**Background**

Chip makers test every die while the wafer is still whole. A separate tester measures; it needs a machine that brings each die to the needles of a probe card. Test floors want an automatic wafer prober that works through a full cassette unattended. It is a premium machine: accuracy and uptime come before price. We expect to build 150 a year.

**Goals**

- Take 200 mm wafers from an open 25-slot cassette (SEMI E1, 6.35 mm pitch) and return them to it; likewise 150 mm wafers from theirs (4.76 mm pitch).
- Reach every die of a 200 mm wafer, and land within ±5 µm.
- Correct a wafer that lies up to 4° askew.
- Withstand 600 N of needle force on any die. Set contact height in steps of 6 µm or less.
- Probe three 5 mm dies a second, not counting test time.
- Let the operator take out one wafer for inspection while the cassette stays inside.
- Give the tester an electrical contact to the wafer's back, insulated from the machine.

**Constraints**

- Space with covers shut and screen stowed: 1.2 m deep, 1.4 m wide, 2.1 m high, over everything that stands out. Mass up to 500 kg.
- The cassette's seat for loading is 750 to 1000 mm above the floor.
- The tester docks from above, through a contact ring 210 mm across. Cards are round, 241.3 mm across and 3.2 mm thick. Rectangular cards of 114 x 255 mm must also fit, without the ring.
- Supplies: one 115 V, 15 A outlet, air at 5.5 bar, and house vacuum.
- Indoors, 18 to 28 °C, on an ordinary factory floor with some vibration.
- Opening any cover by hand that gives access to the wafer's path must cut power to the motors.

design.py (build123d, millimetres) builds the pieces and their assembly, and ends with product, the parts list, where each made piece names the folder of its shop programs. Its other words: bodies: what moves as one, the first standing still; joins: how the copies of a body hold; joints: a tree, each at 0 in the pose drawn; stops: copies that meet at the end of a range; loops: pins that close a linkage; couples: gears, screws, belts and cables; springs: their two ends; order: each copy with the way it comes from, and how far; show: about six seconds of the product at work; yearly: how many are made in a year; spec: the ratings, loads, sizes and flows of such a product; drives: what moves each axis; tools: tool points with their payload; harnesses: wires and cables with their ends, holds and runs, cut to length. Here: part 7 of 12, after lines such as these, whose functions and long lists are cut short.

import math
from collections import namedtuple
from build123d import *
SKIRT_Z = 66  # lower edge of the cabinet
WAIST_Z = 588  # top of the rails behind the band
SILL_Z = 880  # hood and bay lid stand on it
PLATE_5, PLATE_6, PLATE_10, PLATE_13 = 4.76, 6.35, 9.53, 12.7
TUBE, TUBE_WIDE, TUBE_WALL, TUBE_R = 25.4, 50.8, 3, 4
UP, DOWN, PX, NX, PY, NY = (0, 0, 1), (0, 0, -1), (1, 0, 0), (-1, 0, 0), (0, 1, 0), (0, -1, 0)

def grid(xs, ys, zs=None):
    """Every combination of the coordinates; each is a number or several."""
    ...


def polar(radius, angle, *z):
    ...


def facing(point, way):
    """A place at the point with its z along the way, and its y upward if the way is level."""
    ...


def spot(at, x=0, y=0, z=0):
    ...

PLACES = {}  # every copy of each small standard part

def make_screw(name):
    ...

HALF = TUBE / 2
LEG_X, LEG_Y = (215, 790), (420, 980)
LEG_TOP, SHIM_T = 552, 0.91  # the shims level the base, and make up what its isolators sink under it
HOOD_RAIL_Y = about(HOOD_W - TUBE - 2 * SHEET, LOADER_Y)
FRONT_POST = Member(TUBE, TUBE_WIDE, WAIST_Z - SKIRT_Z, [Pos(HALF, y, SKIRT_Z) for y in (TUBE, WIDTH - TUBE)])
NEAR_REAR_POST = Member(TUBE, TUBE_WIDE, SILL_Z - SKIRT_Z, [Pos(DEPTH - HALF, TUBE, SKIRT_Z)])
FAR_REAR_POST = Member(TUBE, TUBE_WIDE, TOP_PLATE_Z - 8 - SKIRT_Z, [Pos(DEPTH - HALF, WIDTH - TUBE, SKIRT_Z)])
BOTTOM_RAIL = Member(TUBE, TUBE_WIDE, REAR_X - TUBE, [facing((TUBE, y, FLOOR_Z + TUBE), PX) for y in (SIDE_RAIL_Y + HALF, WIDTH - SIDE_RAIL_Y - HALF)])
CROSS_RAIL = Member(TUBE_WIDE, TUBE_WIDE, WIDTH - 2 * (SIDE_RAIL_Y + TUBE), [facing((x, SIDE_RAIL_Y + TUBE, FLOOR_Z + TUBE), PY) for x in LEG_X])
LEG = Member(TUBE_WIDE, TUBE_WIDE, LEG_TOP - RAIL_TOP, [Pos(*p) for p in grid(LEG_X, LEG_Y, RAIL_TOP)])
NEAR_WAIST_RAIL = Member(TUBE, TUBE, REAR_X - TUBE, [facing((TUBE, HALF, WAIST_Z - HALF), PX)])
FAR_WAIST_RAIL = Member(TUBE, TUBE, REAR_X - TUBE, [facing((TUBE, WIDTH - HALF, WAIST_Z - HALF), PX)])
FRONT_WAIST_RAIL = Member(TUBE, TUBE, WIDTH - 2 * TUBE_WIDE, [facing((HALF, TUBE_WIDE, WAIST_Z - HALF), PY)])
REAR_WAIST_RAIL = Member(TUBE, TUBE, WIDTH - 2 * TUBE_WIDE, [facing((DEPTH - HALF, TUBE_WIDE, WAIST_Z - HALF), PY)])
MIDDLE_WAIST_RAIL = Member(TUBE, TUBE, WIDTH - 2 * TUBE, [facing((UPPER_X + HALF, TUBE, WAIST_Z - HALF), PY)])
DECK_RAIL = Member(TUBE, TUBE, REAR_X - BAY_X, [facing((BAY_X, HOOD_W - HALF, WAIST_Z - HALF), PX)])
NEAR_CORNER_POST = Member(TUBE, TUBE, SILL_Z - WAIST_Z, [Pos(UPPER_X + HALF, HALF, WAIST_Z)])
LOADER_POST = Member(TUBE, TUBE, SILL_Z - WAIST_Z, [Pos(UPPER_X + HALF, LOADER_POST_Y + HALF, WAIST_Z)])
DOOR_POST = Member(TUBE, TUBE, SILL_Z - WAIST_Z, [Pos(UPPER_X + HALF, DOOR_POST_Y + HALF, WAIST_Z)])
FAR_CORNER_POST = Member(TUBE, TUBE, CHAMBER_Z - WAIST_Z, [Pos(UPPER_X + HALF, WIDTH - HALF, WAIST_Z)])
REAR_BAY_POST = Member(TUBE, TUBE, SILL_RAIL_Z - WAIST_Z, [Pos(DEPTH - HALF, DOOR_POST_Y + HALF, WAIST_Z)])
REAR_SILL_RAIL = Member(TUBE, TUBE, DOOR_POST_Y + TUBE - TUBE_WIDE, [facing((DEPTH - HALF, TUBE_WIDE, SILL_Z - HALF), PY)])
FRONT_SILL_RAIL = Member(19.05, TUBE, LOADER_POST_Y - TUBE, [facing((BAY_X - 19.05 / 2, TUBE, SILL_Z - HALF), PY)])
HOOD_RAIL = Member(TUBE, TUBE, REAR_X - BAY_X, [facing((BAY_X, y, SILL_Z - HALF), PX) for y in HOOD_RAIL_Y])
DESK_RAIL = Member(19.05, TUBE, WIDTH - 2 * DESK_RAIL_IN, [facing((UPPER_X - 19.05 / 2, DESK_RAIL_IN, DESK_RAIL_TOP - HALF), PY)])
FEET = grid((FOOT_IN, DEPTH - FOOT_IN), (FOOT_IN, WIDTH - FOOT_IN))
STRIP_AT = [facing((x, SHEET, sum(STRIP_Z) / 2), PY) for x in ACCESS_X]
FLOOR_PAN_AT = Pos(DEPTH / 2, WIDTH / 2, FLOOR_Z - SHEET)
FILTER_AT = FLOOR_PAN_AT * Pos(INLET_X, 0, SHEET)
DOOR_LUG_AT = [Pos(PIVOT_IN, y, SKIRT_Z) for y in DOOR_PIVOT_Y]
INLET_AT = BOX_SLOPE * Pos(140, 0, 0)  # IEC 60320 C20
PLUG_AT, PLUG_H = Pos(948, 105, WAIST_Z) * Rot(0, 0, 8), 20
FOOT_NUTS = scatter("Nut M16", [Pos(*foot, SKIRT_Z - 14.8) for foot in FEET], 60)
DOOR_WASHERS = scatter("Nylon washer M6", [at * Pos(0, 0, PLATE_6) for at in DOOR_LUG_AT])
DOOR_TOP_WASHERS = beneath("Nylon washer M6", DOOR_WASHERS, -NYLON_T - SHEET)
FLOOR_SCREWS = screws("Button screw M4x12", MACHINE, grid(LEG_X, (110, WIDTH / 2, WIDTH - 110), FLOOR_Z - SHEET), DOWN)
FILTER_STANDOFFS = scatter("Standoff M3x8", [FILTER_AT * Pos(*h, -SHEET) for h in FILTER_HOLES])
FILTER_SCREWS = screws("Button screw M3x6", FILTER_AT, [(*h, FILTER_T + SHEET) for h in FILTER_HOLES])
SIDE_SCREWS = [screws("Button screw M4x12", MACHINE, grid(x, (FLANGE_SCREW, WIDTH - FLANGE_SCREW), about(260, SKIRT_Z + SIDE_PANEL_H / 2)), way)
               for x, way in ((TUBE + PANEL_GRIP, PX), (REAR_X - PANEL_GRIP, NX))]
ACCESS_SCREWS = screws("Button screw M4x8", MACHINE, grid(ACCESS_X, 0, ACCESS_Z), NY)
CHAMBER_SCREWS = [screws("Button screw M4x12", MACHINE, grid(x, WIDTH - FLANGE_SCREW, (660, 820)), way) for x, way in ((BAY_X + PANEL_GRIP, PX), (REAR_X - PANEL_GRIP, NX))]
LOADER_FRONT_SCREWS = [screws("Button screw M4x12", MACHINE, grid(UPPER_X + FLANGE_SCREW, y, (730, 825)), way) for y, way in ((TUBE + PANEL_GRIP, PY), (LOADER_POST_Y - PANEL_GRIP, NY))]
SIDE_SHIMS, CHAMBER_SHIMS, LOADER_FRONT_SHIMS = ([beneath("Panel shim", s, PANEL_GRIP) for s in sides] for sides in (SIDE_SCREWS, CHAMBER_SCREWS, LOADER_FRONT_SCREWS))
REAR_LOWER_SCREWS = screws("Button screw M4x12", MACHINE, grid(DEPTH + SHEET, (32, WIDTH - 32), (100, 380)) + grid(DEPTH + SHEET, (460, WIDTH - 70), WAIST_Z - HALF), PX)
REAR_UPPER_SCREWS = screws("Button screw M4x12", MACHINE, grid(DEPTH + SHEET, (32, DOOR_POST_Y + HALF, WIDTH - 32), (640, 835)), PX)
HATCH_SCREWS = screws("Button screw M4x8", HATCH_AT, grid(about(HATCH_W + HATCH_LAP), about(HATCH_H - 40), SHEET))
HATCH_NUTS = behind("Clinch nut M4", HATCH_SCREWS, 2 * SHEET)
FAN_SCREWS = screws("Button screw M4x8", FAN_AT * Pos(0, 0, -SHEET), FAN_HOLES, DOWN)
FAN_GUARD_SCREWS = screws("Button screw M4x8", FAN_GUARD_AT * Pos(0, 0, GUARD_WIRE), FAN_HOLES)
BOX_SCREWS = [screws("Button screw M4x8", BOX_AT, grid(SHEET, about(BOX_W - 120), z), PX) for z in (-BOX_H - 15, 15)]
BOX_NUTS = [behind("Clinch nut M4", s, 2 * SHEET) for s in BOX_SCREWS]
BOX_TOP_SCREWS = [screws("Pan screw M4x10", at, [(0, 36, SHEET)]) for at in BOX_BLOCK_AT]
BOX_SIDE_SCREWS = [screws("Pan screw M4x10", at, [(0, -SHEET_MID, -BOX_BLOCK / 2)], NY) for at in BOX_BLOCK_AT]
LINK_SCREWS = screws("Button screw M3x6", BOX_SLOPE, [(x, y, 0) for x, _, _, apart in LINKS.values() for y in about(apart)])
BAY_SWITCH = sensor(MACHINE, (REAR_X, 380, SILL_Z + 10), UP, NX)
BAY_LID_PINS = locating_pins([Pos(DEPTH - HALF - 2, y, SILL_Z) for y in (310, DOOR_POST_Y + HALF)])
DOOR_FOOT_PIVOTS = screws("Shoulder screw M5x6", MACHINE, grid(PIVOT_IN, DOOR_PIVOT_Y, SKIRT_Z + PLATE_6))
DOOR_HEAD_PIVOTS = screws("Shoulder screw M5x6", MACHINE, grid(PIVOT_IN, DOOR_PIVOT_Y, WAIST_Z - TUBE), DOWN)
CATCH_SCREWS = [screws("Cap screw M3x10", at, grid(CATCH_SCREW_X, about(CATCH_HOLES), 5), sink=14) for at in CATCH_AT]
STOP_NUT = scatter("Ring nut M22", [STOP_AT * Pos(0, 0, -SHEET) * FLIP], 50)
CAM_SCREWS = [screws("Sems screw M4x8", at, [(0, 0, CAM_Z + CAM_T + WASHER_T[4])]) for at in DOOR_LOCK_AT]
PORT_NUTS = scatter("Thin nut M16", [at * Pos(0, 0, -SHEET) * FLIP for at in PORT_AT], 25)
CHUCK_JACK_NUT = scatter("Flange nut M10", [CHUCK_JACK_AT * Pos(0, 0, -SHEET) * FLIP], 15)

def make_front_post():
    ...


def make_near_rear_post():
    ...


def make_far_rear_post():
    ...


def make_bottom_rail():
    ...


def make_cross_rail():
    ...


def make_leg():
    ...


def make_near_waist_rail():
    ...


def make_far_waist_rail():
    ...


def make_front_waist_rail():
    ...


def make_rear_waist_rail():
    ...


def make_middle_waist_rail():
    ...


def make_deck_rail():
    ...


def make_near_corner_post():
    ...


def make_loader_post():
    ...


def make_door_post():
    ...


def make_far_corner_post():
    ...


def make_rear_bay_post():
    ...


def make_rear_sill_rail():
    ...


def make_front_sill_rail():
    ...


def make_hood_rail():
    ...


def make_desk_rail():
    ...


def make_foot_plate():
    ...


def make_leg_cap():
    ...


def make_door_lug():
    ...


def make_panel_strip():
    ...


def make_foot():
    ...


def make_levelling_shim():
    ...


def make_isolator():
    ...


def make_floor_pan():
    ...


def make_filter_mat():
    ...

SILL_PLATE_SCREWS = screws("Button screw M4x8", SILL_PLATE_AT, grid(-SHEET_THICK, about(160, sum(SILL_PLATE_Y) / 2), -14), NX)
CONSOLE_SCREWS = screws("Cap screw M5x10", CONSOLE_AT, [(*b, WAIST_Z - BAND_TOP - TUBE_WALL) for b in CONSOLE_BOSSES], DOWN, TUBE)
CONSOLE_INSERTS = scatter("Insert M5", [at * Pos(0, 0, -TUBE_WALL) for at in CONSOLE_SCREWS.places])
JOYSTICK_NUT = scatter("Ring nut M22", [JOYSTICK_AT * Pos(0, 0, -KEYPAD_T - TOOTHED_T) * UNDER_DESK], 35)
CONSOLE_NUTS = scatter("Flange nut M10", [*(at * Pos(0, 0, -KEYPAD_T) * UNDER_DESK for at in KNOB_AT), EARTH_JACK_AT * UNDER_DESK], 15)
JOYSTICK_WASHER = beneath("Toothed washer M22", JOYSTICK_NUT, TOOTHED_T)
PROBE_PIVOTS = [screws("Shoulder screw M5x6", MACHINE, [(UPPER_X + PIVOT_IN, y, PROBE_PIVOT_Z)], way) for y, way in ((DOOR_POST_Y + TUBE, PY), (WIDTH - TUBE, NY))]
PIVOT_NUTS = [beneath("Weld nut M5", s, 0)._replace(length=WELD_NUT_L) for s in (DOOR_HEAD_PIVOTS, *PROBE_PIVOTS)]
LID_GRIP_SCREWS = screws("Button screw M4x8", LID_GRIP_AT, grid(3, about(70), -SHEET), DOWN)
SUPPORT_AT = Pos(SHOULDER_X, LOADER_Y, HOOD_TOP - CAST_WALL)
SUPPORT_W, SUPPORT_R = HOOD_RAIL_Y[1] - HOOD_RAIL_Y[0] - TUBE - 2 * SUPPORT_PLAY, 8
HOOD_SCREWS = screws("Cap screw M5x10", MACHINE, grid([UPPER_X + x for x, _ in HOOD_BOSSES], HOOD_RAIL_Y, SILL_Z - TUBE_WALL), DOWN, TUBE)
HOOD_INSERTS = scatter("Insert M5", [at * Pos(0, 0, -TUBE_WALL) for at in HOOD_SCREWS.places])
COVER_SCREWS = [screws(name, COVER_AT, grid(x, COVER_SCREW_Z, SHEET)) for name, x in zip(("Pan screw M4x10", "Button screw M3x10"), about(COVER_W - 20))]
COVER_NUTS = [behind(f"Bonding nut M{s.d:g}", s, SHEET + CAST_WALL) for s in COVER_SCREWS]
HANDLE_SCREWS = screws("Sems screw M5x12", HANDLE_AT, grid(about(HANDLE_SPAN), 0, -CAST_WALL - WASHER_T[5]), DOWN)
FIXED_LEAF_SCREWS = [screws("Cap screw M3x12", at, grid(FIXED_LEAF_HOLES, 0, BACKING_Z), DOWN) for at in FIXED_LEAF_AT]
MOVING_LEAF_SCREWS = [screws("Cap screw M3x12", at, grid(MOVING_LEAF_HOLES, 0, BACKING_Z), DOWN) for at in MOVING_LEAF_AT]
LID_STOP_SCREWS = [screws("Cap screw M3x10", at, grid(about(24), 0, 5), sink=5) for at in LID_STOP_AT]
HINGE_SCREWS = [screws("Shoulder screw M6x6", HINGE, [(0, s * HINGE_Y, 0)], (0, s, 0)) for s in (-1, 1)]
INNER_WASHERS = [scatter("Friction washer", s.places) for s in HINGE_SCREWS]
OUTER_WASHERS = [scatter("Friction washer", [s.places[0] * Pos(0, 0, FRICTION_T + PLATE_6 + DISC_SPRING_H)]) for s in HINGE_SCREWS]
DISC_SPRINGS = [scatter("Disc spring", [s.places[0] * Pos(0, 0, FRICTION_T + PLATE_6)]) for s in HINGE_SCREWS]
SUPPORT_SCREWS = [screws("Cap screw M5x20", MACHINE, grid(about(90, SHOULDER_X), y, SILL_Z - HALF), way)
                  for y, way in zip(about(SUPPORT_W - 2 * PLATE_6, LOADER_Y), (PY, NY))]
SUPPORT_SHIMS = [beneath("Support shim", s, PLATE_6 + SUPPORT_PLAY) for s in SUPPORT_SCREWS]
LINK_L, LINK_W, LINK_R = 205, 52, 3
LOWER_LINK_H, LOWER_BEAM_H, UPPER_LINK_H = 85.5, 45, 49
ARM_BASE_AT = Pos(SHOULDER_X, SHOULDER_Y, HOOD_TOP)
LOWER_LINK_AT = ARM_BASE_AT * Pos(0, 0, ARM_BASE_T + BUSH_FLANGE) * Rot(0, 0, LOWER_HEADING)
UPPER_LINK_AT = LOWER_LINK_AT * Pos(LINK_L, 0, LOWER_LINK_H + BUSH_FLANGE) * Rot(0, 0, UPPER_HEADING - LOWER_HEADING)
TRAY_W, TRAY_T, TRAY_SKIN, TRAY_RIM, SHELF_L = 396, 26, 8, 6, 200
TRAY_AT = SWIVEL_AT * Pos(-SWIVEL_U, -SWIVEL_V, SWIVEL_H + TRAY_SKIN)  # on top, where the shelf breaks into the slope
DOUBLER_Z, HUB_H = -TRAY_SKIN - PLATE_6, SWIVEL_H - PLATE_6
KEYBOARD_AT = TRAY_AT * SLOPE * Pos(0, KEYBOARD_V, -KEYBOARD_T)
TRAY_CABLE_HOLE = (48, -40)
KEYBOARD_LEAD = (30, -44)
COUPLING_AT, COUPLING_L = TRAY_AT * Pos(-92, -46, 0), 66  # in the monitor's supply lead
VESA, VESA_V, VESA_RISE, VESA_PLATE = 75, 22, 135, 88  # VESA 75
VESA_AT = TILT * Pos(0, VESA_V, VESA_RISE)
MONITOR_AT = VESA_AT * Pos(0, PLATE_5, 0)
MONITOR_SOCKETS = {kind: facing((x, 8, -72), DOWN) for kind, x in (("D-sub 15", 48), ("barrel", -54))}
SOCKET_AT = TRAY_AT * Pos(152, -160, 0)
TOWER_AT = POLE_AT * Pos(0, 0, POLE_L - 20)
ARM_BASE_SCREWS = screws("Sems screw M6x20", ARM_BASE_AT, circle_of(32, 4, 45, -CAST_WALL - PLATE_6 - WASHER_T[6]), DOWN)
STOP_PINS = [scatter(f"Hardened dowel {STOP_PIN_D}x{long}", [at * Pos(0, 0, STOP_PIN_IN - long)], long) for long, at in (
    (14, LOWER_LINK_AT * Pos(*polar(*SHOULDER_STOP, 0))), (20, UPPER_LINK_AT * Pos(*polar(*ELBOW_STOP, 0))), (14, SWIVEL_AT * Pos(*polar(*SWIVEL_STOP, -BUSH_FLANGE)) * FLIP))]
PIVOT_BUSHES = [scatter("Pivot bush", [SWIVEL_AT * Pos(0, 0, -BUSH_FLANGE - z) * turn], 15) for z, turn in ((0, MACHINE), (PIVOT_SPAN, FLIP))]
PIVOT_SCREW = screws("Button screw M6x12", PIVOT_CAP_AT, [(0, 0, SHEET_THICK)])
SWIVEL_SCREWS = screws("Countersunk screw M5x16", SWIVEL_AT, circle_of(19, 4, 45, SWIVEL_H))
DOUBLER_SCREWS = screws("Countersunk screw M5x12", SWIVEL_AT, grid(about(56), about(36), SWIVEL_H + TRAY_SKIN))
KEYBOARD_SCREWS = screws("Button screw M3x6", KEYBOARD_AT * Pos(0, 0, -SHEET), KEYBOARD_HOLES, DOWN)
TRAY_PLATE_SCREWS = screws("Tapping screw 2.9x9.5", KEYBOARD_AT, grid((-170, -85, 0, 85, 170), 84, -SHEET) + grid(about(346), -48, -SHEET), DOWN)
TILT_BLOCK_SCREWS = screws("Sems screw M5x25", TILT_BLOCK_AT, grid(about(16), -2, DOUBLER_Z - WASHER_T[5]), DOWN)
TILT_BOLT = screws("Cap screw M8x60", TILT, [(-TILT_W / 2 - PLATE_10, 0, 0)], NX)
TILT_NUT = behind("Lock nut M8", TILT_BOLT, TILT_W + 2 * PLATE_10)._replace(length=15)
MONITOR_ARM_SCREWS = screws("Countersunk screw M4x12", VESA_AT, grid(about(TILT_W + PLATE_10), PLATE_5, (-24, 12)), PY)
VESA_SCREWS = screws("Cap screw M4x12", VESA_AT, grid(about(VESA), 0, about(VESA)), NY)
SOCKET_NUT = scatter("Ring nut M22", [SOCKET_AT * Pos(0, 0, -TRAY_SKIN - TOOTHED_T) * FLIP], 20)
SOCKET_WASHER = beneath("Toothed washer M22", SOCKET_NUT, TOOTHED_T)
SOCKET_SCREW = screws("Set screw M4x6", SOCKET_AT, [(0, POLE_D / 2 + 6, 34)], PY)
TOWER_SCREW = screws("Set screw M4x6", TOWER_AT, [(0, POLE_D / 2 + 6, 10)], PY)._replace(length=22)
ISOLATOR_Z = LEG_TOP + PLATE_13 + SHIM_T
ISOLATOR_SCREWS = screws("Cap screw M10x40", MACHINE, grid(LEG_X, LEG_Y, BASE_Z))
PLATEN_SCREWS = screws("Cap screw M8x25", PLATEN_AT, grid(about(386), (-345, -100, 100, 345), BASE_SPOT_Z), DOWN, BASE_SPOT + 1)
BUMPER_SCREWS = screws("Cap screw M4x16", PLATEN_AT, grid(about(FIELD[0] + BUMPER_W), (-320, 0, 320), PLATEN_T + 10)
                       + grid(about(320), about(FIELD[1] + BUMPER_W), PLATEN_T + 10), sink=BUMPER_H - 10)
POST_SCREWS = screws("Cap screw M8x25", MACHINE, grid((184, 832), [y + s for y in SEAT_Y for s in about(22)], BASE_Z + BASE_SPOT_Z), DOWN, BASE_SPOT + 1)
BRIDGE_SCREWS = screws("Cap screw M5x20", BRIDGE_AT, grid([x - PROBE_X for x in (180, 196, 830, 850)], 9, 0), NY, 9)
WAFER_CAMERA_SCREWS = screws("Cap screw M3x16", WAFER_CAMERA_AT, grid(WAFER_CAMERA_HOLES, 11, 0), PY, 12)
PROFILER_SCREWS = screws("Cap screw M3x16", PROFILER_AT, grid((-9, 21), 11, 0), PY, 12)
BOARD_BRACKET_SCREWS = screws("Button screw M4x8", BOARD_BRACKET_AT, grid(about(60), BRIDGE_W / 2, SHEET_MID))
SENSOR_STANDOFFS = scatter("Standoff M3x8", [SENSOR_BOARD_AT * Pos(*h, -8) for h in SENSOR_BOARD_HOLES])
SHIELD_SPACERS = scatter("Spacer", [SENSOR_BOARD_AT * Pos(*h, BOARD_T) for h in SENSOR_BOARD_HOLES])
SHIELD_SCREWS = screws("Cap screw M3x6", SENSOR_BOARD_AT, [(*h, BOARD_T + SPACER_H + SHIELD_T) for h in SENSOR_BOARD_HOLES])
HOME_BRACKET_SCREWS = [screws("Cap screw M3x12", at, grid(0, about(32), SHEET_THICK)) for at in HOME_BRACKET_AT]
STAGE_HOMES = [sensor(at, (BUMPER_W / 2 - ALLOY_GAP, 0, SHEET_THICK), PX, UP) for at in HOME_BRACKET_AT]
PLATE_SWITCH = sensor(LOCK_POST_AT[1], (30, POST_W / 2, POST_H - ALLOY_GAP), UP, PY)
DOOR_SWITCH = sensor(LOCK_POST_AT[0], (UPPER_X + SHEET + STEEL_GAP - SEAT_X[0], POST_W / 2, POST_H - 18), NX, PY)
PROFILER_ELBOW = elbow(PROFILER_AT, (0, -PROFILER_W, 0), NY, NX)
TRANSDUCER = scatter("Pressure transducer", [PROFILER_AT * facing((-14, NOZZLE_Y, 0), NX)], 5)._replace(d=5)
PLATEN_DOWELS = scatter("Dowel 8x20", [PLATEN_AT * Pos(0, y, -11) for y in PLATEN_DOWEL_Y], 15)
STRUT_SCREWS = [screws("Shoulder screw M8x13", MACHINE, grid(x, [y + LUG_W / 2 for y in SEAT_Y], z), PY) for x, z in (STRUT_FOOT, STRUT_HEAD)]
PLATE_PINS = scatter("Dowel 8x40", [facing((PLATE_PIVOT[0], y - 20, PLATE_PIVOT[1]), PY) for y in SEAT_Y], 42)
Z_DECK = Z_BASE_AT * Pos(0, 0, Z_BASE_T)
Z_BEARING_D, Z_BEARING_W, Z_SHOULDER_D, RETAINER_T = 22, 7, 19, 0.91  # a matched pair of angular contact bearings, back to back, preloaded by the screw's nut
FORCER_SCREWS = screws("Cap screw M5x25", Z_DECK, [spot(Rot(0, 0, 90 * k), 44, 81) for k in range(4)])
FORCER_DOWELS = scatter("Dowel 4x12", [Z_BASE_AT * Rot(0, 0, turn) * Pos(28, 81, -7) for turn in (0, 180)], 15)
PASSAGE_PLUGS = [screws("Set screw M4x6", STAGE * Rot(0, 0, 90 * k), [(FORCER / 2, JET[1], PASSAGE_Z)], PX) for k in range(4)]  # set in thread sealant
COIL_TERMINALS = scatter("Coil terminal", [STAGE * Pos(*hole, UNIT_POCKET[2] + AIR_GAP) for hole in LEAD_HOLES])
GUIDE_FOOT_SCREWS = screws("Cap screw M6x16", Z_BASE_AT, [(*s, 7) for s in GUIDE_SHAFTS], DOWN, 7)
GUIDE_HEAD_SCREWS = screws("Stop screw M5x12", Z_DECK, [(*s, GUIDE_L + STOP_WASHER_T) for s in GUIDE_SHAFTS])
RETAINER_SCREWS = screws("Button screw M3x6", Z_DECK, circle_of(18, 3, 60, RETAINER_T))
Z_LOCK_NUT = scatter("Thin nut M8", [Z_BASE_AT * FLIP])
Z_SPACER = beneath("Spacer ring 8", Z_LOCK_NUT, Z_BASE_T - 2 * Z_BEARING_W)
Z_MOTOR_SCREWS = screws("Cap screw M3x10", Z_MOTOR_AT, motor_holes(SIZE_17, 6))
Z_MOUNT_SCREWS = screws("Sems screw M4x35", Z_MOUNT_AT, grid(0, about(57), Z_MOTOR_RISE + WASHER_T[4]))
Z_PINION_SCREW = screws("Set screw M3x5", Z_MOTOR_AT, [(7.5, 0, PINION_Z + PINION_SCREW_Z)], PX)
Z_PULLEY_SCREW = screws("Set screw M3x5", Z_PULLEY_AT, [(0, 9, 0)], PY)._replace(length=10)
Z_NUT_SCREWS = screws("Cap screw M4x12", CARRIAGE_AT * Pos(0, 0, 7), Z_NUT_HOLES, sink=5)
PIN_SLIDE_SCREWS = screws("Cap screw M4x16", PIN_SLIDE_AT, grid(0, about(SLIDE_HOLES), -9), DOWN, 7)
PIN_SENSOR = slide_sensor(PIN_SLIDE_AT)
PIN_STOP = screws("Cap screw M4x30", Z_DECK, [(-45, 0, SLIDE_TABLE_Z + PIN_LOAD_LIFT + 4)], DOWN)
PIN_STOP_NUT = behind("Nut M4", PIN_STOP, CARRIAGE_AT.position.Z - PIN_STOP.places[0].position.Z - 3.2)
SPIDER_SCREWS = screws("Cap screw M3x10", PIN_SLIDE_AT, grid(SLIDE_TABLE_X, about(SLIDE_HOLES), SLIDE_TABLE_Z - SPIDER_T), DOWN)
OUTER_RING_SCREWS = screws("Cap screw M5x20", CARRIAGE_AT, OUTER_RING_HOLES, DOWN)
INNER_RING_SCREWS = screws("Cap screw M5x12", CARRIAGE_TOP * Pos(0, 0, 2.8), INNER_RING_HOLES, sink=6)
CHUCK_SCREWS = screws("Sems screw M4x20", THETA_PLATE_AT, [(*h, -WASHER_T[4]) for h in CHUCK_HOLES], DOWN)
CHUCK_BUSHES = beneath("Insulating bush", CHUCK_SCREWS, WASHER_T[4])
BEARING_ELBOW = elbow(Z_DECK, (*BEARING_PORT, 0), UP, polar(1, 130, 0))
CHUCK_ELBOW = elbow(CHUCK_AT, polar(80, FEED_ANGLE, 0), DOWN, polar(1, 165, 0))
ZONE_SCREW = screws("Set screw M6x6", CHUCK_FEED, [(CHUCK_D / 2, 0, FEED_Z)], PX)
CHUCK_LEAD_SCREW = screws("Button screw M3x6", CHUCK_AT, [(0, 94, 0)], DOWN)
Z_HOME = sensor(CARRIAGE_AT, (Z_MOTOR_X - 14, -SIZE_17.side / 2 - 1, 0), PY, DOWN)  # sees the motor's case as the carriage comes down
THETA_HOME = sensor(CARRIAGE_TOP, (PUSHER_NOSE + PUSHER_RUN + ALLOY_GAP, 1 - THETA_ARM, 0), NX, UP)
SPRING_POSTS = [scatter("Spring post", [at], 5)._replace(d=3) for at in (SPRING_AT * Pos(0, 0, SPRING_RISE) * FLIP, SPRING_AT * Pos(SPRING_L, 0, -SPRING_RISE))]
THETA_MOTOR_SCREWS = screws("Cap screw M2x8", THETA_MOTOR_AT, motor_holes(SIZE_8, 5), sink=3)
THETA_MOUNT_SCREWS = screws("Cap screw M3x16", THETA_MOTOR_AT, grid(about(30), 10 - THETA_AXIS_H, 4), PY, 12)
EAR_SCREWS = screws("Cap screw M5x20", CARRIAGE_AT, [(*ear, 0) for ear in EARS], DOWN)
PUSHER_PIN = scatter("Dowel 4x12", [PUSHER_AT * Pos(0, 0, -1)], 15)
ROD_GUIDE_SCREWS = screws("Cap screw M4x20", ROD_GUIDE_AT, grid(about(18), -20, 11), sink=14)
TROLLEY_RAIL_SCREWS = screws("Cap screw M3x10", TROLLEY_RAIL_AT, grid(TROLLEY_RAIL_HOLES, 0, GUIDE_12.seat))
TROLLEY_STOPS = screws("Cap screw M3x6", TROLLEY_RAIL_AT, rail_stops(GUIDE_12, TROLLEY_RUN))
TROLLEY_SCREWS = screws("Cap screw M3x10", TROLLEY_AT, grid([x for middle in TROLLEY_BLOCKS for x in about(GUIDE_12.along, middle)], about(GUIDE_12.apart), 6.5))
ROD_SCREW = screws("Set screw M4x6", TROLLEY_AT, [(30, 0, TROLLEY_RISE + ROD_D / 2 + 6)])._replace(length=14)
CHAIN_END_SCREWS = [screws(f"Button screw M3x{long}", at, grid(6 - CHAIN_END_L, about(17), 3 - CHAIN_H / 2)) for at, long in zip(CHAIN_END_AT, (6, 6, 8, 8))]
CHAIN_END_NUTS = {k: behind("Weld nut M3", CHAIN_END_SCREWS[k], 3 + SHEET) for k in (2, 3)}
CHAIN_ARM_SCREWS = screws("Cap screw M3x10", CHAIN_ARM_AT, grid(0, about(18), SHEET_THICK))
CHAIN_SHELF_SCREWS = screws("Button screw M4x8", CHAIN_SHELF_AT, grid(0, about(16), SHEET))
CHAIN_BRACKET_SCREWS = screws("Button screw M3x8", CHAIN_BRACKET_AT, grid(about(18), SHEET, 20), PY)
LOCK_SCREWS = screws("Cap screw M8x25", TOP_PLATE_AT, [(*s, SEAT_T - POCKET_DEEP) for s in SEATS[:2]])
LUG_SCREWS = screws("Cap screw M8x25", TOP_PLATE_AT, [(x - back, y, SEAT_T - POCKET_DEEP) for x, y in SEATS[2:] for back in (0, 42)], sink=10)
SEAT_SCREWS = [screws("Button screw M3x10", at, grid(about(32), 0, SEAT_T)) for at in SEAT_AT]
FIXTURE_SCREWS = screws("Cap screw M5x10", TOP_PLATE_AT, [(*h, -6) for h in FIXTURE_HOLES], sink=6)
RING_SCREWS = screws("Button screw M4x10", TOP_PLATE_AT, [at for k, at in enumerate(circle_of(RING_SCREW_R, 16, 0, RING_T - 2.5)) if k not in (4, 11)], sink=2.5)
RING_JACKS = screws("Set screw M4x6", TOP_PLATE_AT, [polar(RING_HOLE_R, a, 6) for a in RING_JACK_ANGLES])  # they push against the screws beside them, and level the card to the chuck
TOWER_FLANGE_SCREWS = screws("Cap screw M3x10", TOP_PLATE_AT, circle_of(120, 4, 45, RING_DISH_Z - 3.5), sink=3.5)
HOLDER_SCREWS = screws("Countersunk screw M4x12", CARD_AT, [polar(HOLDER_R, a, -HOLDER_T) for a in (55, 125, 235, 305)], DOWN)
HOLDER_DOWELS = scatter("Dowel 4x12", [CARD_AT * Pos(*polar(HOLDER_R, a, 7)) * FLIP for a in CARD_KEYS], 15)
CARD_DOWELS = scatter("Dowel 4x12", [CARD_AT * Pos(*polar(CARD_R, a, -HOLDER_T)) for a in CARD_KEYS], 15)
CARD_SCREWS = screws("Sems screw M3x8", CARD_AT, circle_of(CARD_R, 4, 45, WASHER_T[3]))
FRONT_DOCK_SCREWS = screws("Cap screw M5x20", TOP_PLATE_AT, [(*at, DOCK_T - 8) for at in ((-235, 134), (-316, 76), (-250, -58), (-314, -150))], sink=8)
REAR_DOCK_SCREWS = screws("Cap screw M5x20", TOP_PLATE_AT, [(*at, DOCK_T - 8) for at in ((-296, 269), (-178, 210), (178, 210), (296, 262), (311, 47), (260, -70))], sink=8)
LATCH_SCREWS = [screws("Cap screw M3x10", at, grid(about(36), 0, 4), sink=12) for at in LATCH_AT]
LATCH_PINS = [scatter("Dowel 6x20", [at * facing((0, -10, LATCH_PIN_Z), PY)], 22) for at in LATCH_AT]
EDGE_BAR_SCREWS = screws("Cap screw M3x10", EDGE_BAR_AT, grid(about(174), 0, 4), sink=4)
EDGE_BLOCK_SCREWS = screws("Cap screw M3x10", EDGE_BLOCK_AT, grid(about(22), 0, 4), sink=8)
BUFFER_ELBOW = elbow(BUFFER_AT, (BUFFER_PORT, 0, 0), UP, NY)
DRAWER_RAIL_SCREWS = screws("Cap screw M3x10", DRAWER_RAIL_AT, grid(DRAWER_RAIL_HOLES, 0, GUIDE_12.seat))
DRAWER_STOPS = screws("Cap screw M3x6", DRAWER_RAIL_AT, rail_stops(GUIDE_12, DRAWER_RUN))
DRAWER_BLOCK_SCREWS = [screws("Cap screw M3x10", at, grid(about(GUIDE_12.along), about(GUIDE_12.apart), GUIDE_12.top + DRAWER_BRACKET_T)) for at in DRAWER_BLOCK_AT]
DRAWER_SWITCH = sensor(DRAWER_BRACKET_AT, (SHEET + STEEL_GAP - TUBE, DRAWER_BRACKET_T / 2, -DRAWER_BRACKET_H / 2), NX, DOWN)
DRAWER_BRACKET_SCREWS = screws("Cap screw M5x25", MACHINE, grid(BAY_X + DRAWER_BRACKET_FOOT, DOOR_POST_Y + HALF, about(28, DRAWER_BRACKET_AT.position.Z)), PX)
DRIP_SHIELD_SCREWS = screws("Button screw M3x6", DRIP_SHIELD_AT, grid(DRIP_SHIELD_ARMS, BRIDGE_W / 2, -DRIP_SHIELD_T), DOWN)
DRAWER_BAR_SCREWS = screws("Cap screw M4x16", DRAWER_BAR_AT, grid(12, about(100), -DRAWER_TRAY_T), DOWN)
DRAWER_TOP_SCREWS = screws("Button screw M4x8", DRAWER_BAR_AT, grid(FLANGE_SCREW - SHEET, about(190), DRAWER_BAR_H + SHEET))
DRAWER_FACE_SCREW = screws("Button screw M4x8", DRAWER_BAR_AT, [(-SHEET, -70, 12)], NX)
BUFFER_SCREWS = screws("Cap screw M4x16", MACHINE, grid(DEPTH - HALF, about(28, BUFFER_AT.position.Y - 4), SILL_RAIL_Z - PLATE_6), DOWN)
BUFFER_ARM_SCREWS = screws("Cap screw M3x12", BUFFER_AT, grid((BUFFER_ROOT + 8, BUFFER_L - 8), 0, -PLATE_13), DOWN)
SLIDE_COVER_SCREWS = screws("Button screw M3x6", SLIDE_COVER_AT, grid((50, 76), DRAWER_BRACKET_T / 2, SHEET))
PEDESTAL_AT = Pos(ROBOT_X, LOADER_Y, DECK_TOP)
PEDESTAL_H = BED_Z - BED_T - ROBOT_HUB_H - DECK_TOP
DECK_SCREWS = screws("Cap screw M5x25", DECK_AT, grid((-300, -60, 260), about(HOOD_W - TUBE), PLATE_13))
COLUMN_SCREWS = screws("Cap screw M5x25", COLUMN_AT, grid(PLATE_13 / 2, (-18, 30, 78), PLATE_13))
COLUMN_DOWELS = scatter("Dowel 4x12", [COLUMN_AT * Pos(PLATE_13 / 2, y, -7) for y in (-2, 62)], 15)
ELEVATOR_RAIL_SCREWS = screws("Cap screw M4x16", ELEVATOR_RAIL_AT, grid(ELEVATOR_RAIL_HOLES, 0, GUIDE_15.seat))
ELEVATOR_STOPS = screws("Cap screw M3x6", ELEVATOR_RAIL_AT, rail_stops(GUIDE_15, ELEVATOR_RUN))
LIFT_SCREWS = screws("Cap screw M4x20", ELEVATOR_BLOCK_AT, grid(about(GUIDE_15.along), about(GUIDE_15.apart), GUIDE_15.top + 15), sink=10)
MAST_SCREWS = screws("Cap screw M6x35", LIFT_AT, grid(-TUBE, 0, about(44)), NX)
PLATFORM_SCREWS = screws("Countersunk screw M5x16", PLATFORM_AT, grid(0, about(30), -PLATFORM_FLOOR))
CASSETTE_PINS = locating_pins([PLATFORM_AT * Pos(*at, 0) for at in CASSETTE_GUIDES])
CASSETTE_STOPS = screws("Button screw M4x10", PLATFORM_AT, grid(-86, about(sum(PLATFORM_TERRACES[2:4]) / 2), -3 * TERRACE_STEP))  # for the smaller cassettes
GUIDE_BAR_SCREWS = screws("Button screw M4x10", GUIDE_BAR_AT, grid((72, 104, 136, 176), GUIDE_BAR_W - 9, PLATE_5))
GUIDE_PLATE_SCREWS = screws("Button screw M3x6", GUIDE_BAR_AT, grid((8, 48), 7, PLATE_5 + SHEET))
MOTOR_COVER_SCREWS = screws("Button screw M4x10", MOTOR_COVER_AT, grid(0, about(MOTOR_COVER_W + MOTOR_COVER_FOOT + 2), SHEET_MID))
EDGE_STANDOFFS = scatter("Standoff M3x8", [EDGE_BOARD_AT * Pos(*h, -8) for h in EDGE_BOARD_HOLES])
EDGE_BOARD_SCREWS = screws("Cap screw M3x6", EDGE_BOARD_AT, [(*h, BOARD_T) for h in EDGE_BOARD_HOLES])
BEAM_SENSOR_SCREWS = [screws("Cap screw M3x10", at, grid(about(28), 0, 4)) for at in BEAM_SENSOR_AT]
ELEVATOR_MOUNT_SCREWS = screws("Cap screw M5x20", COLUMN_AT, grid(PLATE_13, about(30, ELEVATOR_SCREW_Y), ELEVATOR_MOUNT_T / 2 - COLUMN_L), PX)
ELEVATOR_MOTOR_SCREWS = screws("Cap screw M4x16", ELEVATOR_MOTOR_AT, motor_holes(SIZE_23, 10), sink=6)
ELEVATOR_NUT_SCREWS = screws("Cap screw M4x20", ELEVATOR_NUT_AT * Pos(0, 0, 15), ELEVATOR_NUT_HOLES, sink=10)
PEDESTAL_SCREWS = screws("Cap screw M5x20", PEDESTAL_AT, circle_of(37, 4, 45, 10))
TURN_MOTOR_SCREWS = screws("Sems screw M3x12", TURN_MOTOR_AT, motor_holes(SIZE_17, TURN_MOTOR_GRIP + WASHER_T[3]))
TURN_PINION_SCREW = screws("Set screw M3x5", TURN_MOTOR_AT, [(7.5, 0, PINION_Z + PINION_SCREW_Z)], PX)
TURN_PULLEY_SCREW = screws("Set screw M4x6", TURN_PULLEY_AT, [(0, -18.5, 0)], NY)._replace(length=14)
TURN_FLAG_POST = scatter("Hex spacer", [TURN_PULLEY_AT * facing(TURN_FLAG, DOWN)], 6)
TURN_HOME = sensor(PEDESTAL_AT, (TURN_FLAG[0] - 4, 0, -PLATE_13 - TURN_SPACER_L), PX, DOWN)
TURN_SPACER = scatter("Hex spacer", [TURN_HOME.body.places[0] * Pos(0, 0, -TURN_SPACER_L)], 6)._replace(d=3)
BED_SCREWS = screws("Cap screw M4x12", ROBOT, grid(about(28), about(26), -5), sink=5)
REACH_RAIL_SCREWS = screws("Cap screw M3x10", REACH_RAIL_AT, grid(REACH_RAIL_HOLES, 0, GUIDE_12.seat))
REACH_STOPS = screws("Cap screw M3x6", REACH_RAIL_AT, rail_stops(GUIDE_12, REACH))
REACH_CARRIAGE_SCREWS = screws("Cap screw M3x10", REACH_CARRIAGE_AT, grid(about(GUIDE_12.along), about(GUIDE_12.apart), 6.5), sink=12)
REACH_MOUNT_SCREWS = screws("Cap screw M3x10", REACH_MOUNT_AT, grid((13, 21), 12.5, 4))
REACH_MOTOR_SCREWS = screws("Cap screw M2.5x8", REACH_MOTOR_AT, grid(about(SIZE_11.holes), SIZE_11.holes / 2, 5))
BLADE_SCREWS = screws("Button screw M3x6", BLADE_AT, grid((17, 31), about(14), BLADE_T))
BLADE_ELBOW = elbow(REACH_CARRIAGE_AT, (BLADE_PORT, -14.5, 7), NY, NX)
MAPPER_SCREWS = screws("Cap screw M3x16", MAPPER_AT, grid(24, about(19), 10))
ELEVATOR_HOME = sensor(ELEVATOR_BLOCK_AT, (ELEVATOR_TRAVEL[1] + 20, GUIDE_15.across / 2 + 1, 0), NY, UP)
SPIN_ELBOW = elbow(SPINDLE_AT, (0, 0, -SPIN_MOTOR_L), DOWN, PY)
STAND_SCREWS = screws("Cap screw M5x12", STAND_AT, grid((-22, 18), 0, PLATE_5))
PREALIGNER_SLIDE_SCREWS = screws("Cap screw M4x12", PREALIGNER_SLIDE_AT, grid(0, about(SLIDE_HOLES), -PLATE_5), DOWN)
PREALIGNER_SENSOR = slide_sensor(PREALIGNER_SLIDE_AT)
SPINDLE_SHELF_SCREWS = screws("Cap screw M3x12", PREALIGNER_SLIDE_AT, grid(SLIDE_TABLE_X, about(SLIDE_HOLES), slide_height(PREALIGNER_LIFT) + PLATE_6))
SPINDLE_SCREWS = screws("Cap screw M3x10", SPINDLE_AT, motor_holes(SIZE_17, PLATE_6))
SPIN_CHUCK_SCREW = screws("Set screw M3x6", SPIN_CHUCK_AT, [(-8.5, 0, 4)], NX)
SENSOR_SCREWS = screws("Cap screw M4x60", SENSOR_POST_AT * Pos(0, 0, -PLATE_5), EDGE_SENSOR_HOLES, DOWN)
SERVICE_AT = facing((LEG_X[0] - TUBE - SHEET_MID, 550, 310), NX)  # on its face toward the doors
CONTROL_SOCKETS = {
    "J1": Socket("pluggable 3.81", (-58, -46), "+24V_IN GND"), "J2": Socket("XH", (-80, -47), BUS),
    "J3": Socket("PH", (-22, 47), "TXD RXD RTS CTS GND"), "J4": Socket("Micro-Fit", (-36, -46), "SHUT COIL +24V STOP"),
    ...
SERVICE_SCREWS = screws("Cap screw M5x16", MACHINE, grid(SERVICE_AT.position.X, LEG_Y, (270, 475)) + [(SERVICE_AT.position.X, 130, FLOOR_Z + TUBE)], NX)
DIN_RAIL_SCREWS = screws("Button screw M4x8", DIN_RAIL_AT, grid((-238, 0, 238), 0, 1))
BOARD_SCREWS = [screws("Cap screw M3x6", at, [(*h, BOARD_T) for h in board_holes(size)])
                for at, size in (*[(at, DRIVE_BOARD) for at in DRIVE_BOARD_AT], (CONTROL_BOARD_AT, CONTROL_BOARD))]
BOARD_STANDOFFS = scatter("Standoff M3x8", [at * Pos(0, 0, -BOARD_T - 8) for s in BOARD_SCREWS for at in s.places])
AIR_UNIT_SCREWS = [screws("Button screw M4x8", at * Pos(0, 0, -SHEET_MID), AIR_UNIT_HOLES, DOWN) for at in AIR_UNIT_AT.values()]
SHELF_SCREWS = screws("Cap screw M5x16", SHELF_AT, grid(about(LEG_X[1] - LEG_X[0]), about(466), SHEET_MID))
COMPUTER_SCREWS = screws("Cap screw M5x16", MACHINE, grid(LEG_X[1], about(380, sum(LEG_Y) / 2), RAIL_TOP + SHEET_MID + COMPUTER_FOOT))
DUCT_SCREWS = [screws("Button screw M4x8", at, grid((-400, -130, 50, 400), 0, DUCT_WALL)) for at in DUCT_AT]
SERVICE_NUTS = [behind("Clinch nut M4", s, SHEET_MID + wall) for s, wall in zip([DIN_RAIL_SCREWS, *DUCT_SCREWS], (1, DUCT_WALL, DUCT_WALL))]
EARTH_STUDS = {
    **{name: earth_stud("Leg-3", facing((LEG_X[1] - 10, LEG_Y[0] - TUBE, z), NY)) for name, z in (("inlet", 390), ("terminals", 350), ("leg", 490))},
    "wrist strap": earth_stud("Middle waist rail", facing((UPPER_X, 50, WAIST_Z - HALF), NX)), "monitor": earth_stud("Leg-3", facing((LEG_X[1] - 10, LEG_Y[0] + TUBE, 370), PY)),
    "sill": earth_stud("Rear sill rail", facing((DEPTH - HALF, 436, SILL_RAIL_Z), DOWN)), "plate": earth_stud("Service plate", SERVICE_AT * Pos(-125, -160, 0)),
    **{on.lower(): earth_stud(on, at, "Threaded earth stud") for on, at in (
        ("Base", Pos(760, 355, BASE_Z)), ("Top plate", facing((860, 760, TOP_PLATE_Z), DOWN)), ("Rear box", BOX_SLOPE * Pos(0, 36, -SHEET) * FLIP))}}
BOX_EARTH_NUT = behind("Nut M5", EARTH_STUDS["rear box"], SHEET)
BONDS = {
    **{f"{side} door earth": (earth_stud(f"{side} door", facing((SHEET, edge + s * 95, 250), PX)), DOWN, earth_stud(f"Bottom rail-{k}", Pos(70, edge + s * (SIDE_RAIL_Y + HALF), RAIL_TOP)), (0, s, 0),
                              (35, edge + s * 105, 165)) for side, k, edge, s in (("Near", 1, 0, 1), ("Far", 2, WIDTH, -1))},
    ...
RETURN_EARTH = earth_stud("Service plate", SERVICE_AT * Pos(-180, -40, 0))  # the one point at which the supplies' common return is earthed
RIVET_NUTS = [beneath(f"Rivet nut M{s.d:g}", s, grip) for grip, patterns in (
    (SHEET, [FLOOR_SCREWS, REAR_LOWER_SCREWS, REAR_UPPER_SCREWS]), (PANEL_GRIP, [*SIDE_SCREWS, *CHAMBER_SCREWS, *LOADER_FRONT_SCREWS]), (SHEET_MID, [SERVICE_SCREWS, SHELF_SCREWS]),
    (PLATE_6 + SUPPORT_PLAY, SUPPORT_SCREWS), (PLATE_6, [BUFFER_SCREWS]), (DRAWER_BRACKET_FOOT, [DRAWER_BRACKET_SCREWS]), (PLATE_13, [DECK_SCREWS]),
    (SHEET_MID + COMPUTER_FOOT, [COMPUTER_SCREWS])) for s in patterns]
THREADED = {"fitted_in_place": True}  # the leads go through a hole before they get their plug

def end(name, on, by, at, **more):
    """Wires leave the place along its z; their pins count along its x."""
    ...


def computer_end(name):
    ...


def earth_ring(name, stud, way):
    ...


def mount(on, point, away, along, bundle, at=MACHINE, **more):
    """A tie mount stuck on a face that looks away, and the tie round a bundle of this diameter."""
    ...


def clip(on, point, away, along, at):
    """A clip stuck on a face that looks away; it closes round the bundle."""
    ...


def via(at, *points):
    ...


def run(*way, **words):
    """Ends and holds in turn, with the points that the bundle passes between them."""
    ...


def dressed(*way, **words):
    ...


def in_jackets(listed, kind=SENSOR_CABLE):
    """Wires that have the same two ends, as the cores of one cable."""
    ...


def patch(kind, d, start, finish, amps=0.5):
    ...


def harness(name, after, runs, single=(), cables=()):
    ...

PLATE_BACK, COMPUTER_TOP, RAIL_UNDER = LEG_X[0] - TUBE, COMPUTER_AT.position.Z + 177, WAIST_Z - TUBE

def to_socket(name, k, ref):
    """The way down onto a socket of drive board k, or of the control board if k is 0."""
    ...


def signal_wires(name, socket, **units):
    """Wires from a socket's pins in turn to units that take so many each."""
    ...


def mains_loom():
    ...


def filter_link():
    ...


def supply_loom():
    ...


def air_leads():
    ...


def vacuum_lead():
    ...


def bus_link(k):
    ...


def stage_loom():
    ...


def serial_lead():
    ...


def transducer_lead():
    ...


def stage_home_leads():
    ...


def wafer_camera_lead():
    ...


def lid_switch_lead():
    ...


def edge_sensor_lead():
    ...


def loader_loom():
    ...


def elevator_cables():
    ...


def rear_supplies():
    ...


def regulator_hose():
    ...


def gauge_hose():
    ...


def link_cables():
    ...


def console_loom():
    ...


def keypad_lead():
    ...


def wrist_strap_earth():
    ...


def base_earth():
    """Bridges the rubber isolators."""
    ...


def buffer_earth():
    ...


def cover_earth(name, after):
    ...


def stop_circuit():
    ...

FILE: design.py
def arm_loom():
    hole = TRAY_AT * Pos(*TRAY_CABLE_HOLE, 0)
    tray = mount("Tray doubler", (36, 0, DOUBLER_Z), DOWN, PX, 9, hole)
    upper = [clip("Upper link", (x, 0, UPPER_LINK_H - 12), DOWN, NX, UPPER_LINK_AT) for x in (125, 90)]
    lower = [clip("Lower link", (x, 0, LOWER_LINK_H - 10), DOWN, NX, LOWER_LINK_AT) for x in (125, 100)]
    frame = [mount("Arm support", (48, PLATE_6 - SUPPORT_W / 2, -150), PY, DOWN, 9, SUPPORT_AT), mount("Hood rail-1", (740, HOOD_RAIL_Y[0] + HALF, SILL_Z - HALF), PY, DOWN, 9)]
    deck = [mount("Loader deck", (x, y, WAIST_Z), DOWN, way, d) for x, y, way, d in ((740, 110, PY, 9), (620, 70, NX, 2), (420, 70, NX, 2), (220, 70, NX, 2))]
    leg = mount("Leg-3", (LEG_X[1] - TUBE, LEG_Y[0], 440), NX, PY, 9)
    top = mount("Computer", (735, 600, COMPUTER_TOP), UP, PY, 8)
    return harness("Arm loom", "Monitor coupling-1", [
        run(end("screen", "Monitor", "D-sub 15", MONITOR_AT * MONITOR_SOCKETS["D-sub 15"], **THREADED), *via(hole, (0, 30, 30), (-4, 2, 6), (8, 0, -19)), tray, cover="grey sleeve"),
        run(end("coupling", "Monitor coupling", "solder", COUPLING_AT * facing((COUPLING_L, 0, 7), PX)), *via(hole, (-25, -4, 12), (0, -3, -4)), tray, cover="grey sleeve"),
        run(end("strap", "Monitor plate", "ring M4", VESA_AT * Plane((-VESA / 2, 0, -VESA / 2), NY, DOWN).location),
            *via(VESA_AT, (-35, -14, -72), (-20, -38, -87), (14, -38, -83)), *via(hole, (-4, 1, 58), (3, 3, 4)), tray),
        run(end("keys", "Keyboard", "JST PH 4", KEYBOARD_AT * facing((*KEYBOARD_LEAD, 0), DOWN)), *via(hole, (-18, 25, -50), (0, 2, -31)), tray),
        dressed(end("tower", "Tower base", "JST PH 4", TOWER_AT * facing((0, 0, 36), DOWN)), *via(SOCKET_AT, (2, -2, -21), (-20, 18, -21), (-36, 34, -13)),
                mount("Keyboard tray", (50, -68, -TRAY_SKIN), DOWN, polar(1, 135, 0), 3, hole), *via(hole, (40, -58, -19), (8, -26, -20), (14, -3, -22)), tray),
        run(tray, *via(UPPER_LINK_AT, (LINK_L + 42, 22, 30), (LINK_L + 32, 14, -8), (LINK_L, 0, -20), (LINK_L - 36, 0, -4)), *upper,
            *via(UPPER_LINK_AT, (56, 0, 17), (44, 2, -12), (22, 5, -29)), *via(LOWER_LINK_AT, (LINK_L - 14, 2, 56), (LINK_L - 42, 0, 59)), *lower,
            *via(LOWER_LINK_AT, (52, 0, 63), (18, 0, 72), (-4, 0, 54)), *via(ARM_BASE_AT, (0, 0, 0), (0, 0, -22), (30, -35, -95)), *frame, (740, 42, 620), deck[0],
            (742, 270, 525), leg, top, cover="ties"),
        run(leg, (770, 462, 425), earth_ring("frame", EARTH_STUDS["monitor"], UP)),
        *[run(top, (780, y - 30, 320), (835, y, 270), computer_end(name)) for name, y in (("video", 695), ("keyboard", 720), ("12 V", 742))],
        dressed(deck[0], (740, 135, 582), (690, 135, 582), (660, 70, 583), *deck[1:], (180, 70, 580), spot(SERVICE_AT, 406, 232, 31), *to_socket("J11", 0, "J11"))], [],
        [*in_jackets(signal_wires("J11", CONTROL_SOCKETS["J11"], tower=4), "grey {}x0.14 cable"),
         patch("grey video cable", 4.2, "video", "screen", 0.1), patch("grey USB cable", 3.8, "keyboard", "keys", 0.1), patch("grey 2x0.5 cable", 4.5, "12 V", "coupling", 2.5),
         {"kind": "grey 1x1.5 flex cable", "d": 3.8, "from": "strap", "to": "frame", "cores": [["PE", "1", "1", "green-yellow", 0]]}])


def monitor_lead():
    return harness("Monitor lead", "Monitor coupling-1", [run(
        end("screen", "Monitor", "barrel", MONITOR_AT * MONITOR_SOCKETS["barrel"]), *via(COUPLING_AT, (10, 45, 26), (-28, 20, 12)),
        end("coupling", "Monitor coupling", "mould", COUPLING_AT * facing((0, 0, 7), NX)))], cables=[patch("2x0.5 cable", 4, "coupling", "screen", 2.5)])


def mains_cord():
    """Stowed: it climbs the rear, lies twice round the arm's post and hangs down to its plug."""
    up = [(1012, 355, 450), (1025, 350, 500), (990, 320, 640), (940, 278, 880), (915, 272, 1050), (893, 269, 1113), (835, 262, 1118), (760, 225, 1117)]
    inner = [(690, 172, 1115), (630, 135, 1115), (612, 82, 1115), (642, 36, 1115), (694, 38, 1115), (738, 92, 1115), (748, 160, 1118), (700, 202, 1127)]
    outer = [(640, 168, 1130), (602, 108, 1124), (596, 50, 1117), (612, 2, 1113), (650, -34, 1102), (700, -38, 1100), (750, -8, 1108), (786, 45, 1116), (812, 110, 1126)]
    down = [(815, 180, 1137), (828, 228, 1136), (868, 234, 1128), (902, 205, 1100), (915, 185, 1000), (930, 175, 780), (944, 178, 640)]
    ends = end("inlet", "Mains inlet", "C19", INLET_AT * Pos(0, 0, -4)), end("plug", "Mains plug", "mould", PLUG_AT * facing((0, 28, PLUG_H / 2), PY))
    return harness("Mains cord", "Mains plug-1", [run(ends[0], *up, *inner, *outer, *down, ends[1])], cables=[patch("3x1.5 cable", 8, "plug", "inlet", 8)])


# Supplies: 115 V 8 A from the rear inlet through main switch, breaker and line filter to the computer and the 24 V 5 A supply, and on through
# the contactor to the 42 V 11 A supply; air at 0.55 MPa (0.07 for the profiler) and vacuum from the two rear ports.
# Drive board 1: the X and Y coils. 2: Z and theta. Both by the stage loom, through two energy chains.
# Drive board 3: elevator with its brake, robot turn. 4: reach and prealigner spin. Both by the loader loom, which passes through the robot's shaft.
# Encoders and home sensors go to their drives; the reach finds its rear stop by its encoder. The bus ends at drive board 1, whose free socket is for service.
# Control board: interlocks, both air slides' sensors, cassette beams, mapping sensor, edge sensor, sensor board, valves, keypad, joystick, fan and signal tower.
# In series with the contactor's coil lie three relays that the sensors of top plate, probe door with drawer and bay lid work directly, one contact
# of the loader lid's switch, and the stop button. The controller reads the same guards, and switches the coil's other end.
# Frame, service plate, base, top plate, buffer arm, bay lid, monitor, wrist strap jack and the supplies' common return are earthed,
# and so is each cover round the mains. Above the band there is no more than 42 V. The chuck is insulated, and has a lead to its jack at the rear.
HARNESSES = [mains_cord(), mains_loom(), filter_link(), supply_loom(), air_leads(), vacuum_lead(), *map(bus_link, range(1, 5)), regulator_hose(), gauge_hose(),
             rear_supplies(), link_cables(), stage_loom(), serial_lead(),
             stage_home_leads(), transducer_lead(), wafer_camera_lead(), loader_loom(), lid_switch_lead(), edge_sensor_lead(), elevator_cables(),
             console_loom(), keypad_lead(), wrist_strap_earth(), base_earth(), buffer_earth(), stop_circuit(), arm_loom(), monitor_lead(),
             *map(cover_earth, BONDS, ("@near door", "@far door", "@near panel", "@far panel", *["@computer"] * 4, "@top plate"))]

# ---------------------------------------------------------------- the machine


def copies(piece, places):
    return [place * piece for place in places]

def screw_copies(name):
    return copies(make_screw(name), PLACES[name])


BEARING_708_AT = [Z_DECK * Pos(0, 0, -k * Z_BEARING_W) for k in (2, 1)]
BEARING_6805_AT = [PEDESTAL_AT, PEDESTAL_AT * Pos(0, 0, PEDESTAL_H - 7)]

if __name__ == "__main__":
    assembly = Compound(children=[
        *copies(make_front_post(), FRONT_POST.places),  # Front post
        *copies(make_near_rear_post(), NEAR_REAR_POST.places),  # Near rear post
        *copies(make_far_rear_post(), FAR_REAR_POST.places),  # Far rear post
        *copies(make_bottom_rail(), BOTTOM_RAIL.places),  # Bottom rail
        *copies(make_cross_rail(), CROSS_RAIL.places),  # Cross rail
        *copies(make_leg(), LEG.places),  # Leg
        *copies(make_near_waist_rail(), NEAR_WAIST_RAIL.places),  # Near waist rail
        *copies(make_far_waist_rail(), FAR_WAIST_RAIL.places),  # Far waist rail
        *copies(make_front_waist_rail(), FRONT_WAIST_RAIL.places),  # Front waist rail
        *copies(make_rear_waist_rail(), REAR_WAIST_RAIL.places),  # Rear waist rail
        *copies(make_middle_waist_rail(), MIDDLE_WAIST_RAIL.places),  # Middle waist rail
        *copies(make_deck_rail(), DECK_RAIL.places),  # Deck rail
        *copies(make_near_corner_post(), NEAR_CORNER_POST.places),  # Near corner post
        *copies(make_loader_post(), LOADER_POST.places),  # Loader post
        *copies(make_door_post(), DOOR_POST.places),  # Door post
        *copies(make_far_corner_post(), FAR_CORNER_POST.places),  # Far corner post
        *copies(make_rear_bay_post(), REAR_BAY_POST.places),  # Rear bay post
        *copies(make_rear_sill_rail(), REAR_SILL_RAIL.places),  # Rear sill rail
        *copies(make_front_sill_rail(), FRONT_SILL_RAIL.places),  # Front sill rail
        *copies(make_hood_rail(), HOOD_RAIL.places),  # Hood rail
        *copies(make_desk_rail(), DESK_RAIL.places),  # Desk rail
        *copies(make_foot_plate(), [Pos(*foot, SKIRT_Z) for foot in FEET]),  # Foot plate
        *copies(make_leg_cap(), [Pos(*top) for top in grid(LEG_X, LEG_Y, LEG_TOP)]),  # Leg cap
        *copies(make_door_lug(), DOOR_LUG_AT),  # Door lug
        *copies(make_panel_strip(), STRIP_AT),  # Panel strip
        *copies(make_foot(), [Pos(*foot, 0) for foot in FEET]),  # Foot
        *copies(make_levelling_shim(), [Pos(*top) for top in grid(LEG_X, LEG_Y, ISOLATOR_Z - SHIM_T)]),  # Levelling shim
        *copies(make_isolator(), [Pos(*top) for top in grid(LEG_X, LEG_Y, ISOLATOR_Z)]),  # Isolator

        FLOOR_PAN_AT * make_floor_pan(),  # Floor pan-1
        FILTER_AT * make_filter_mat(),  # Filter mat-1
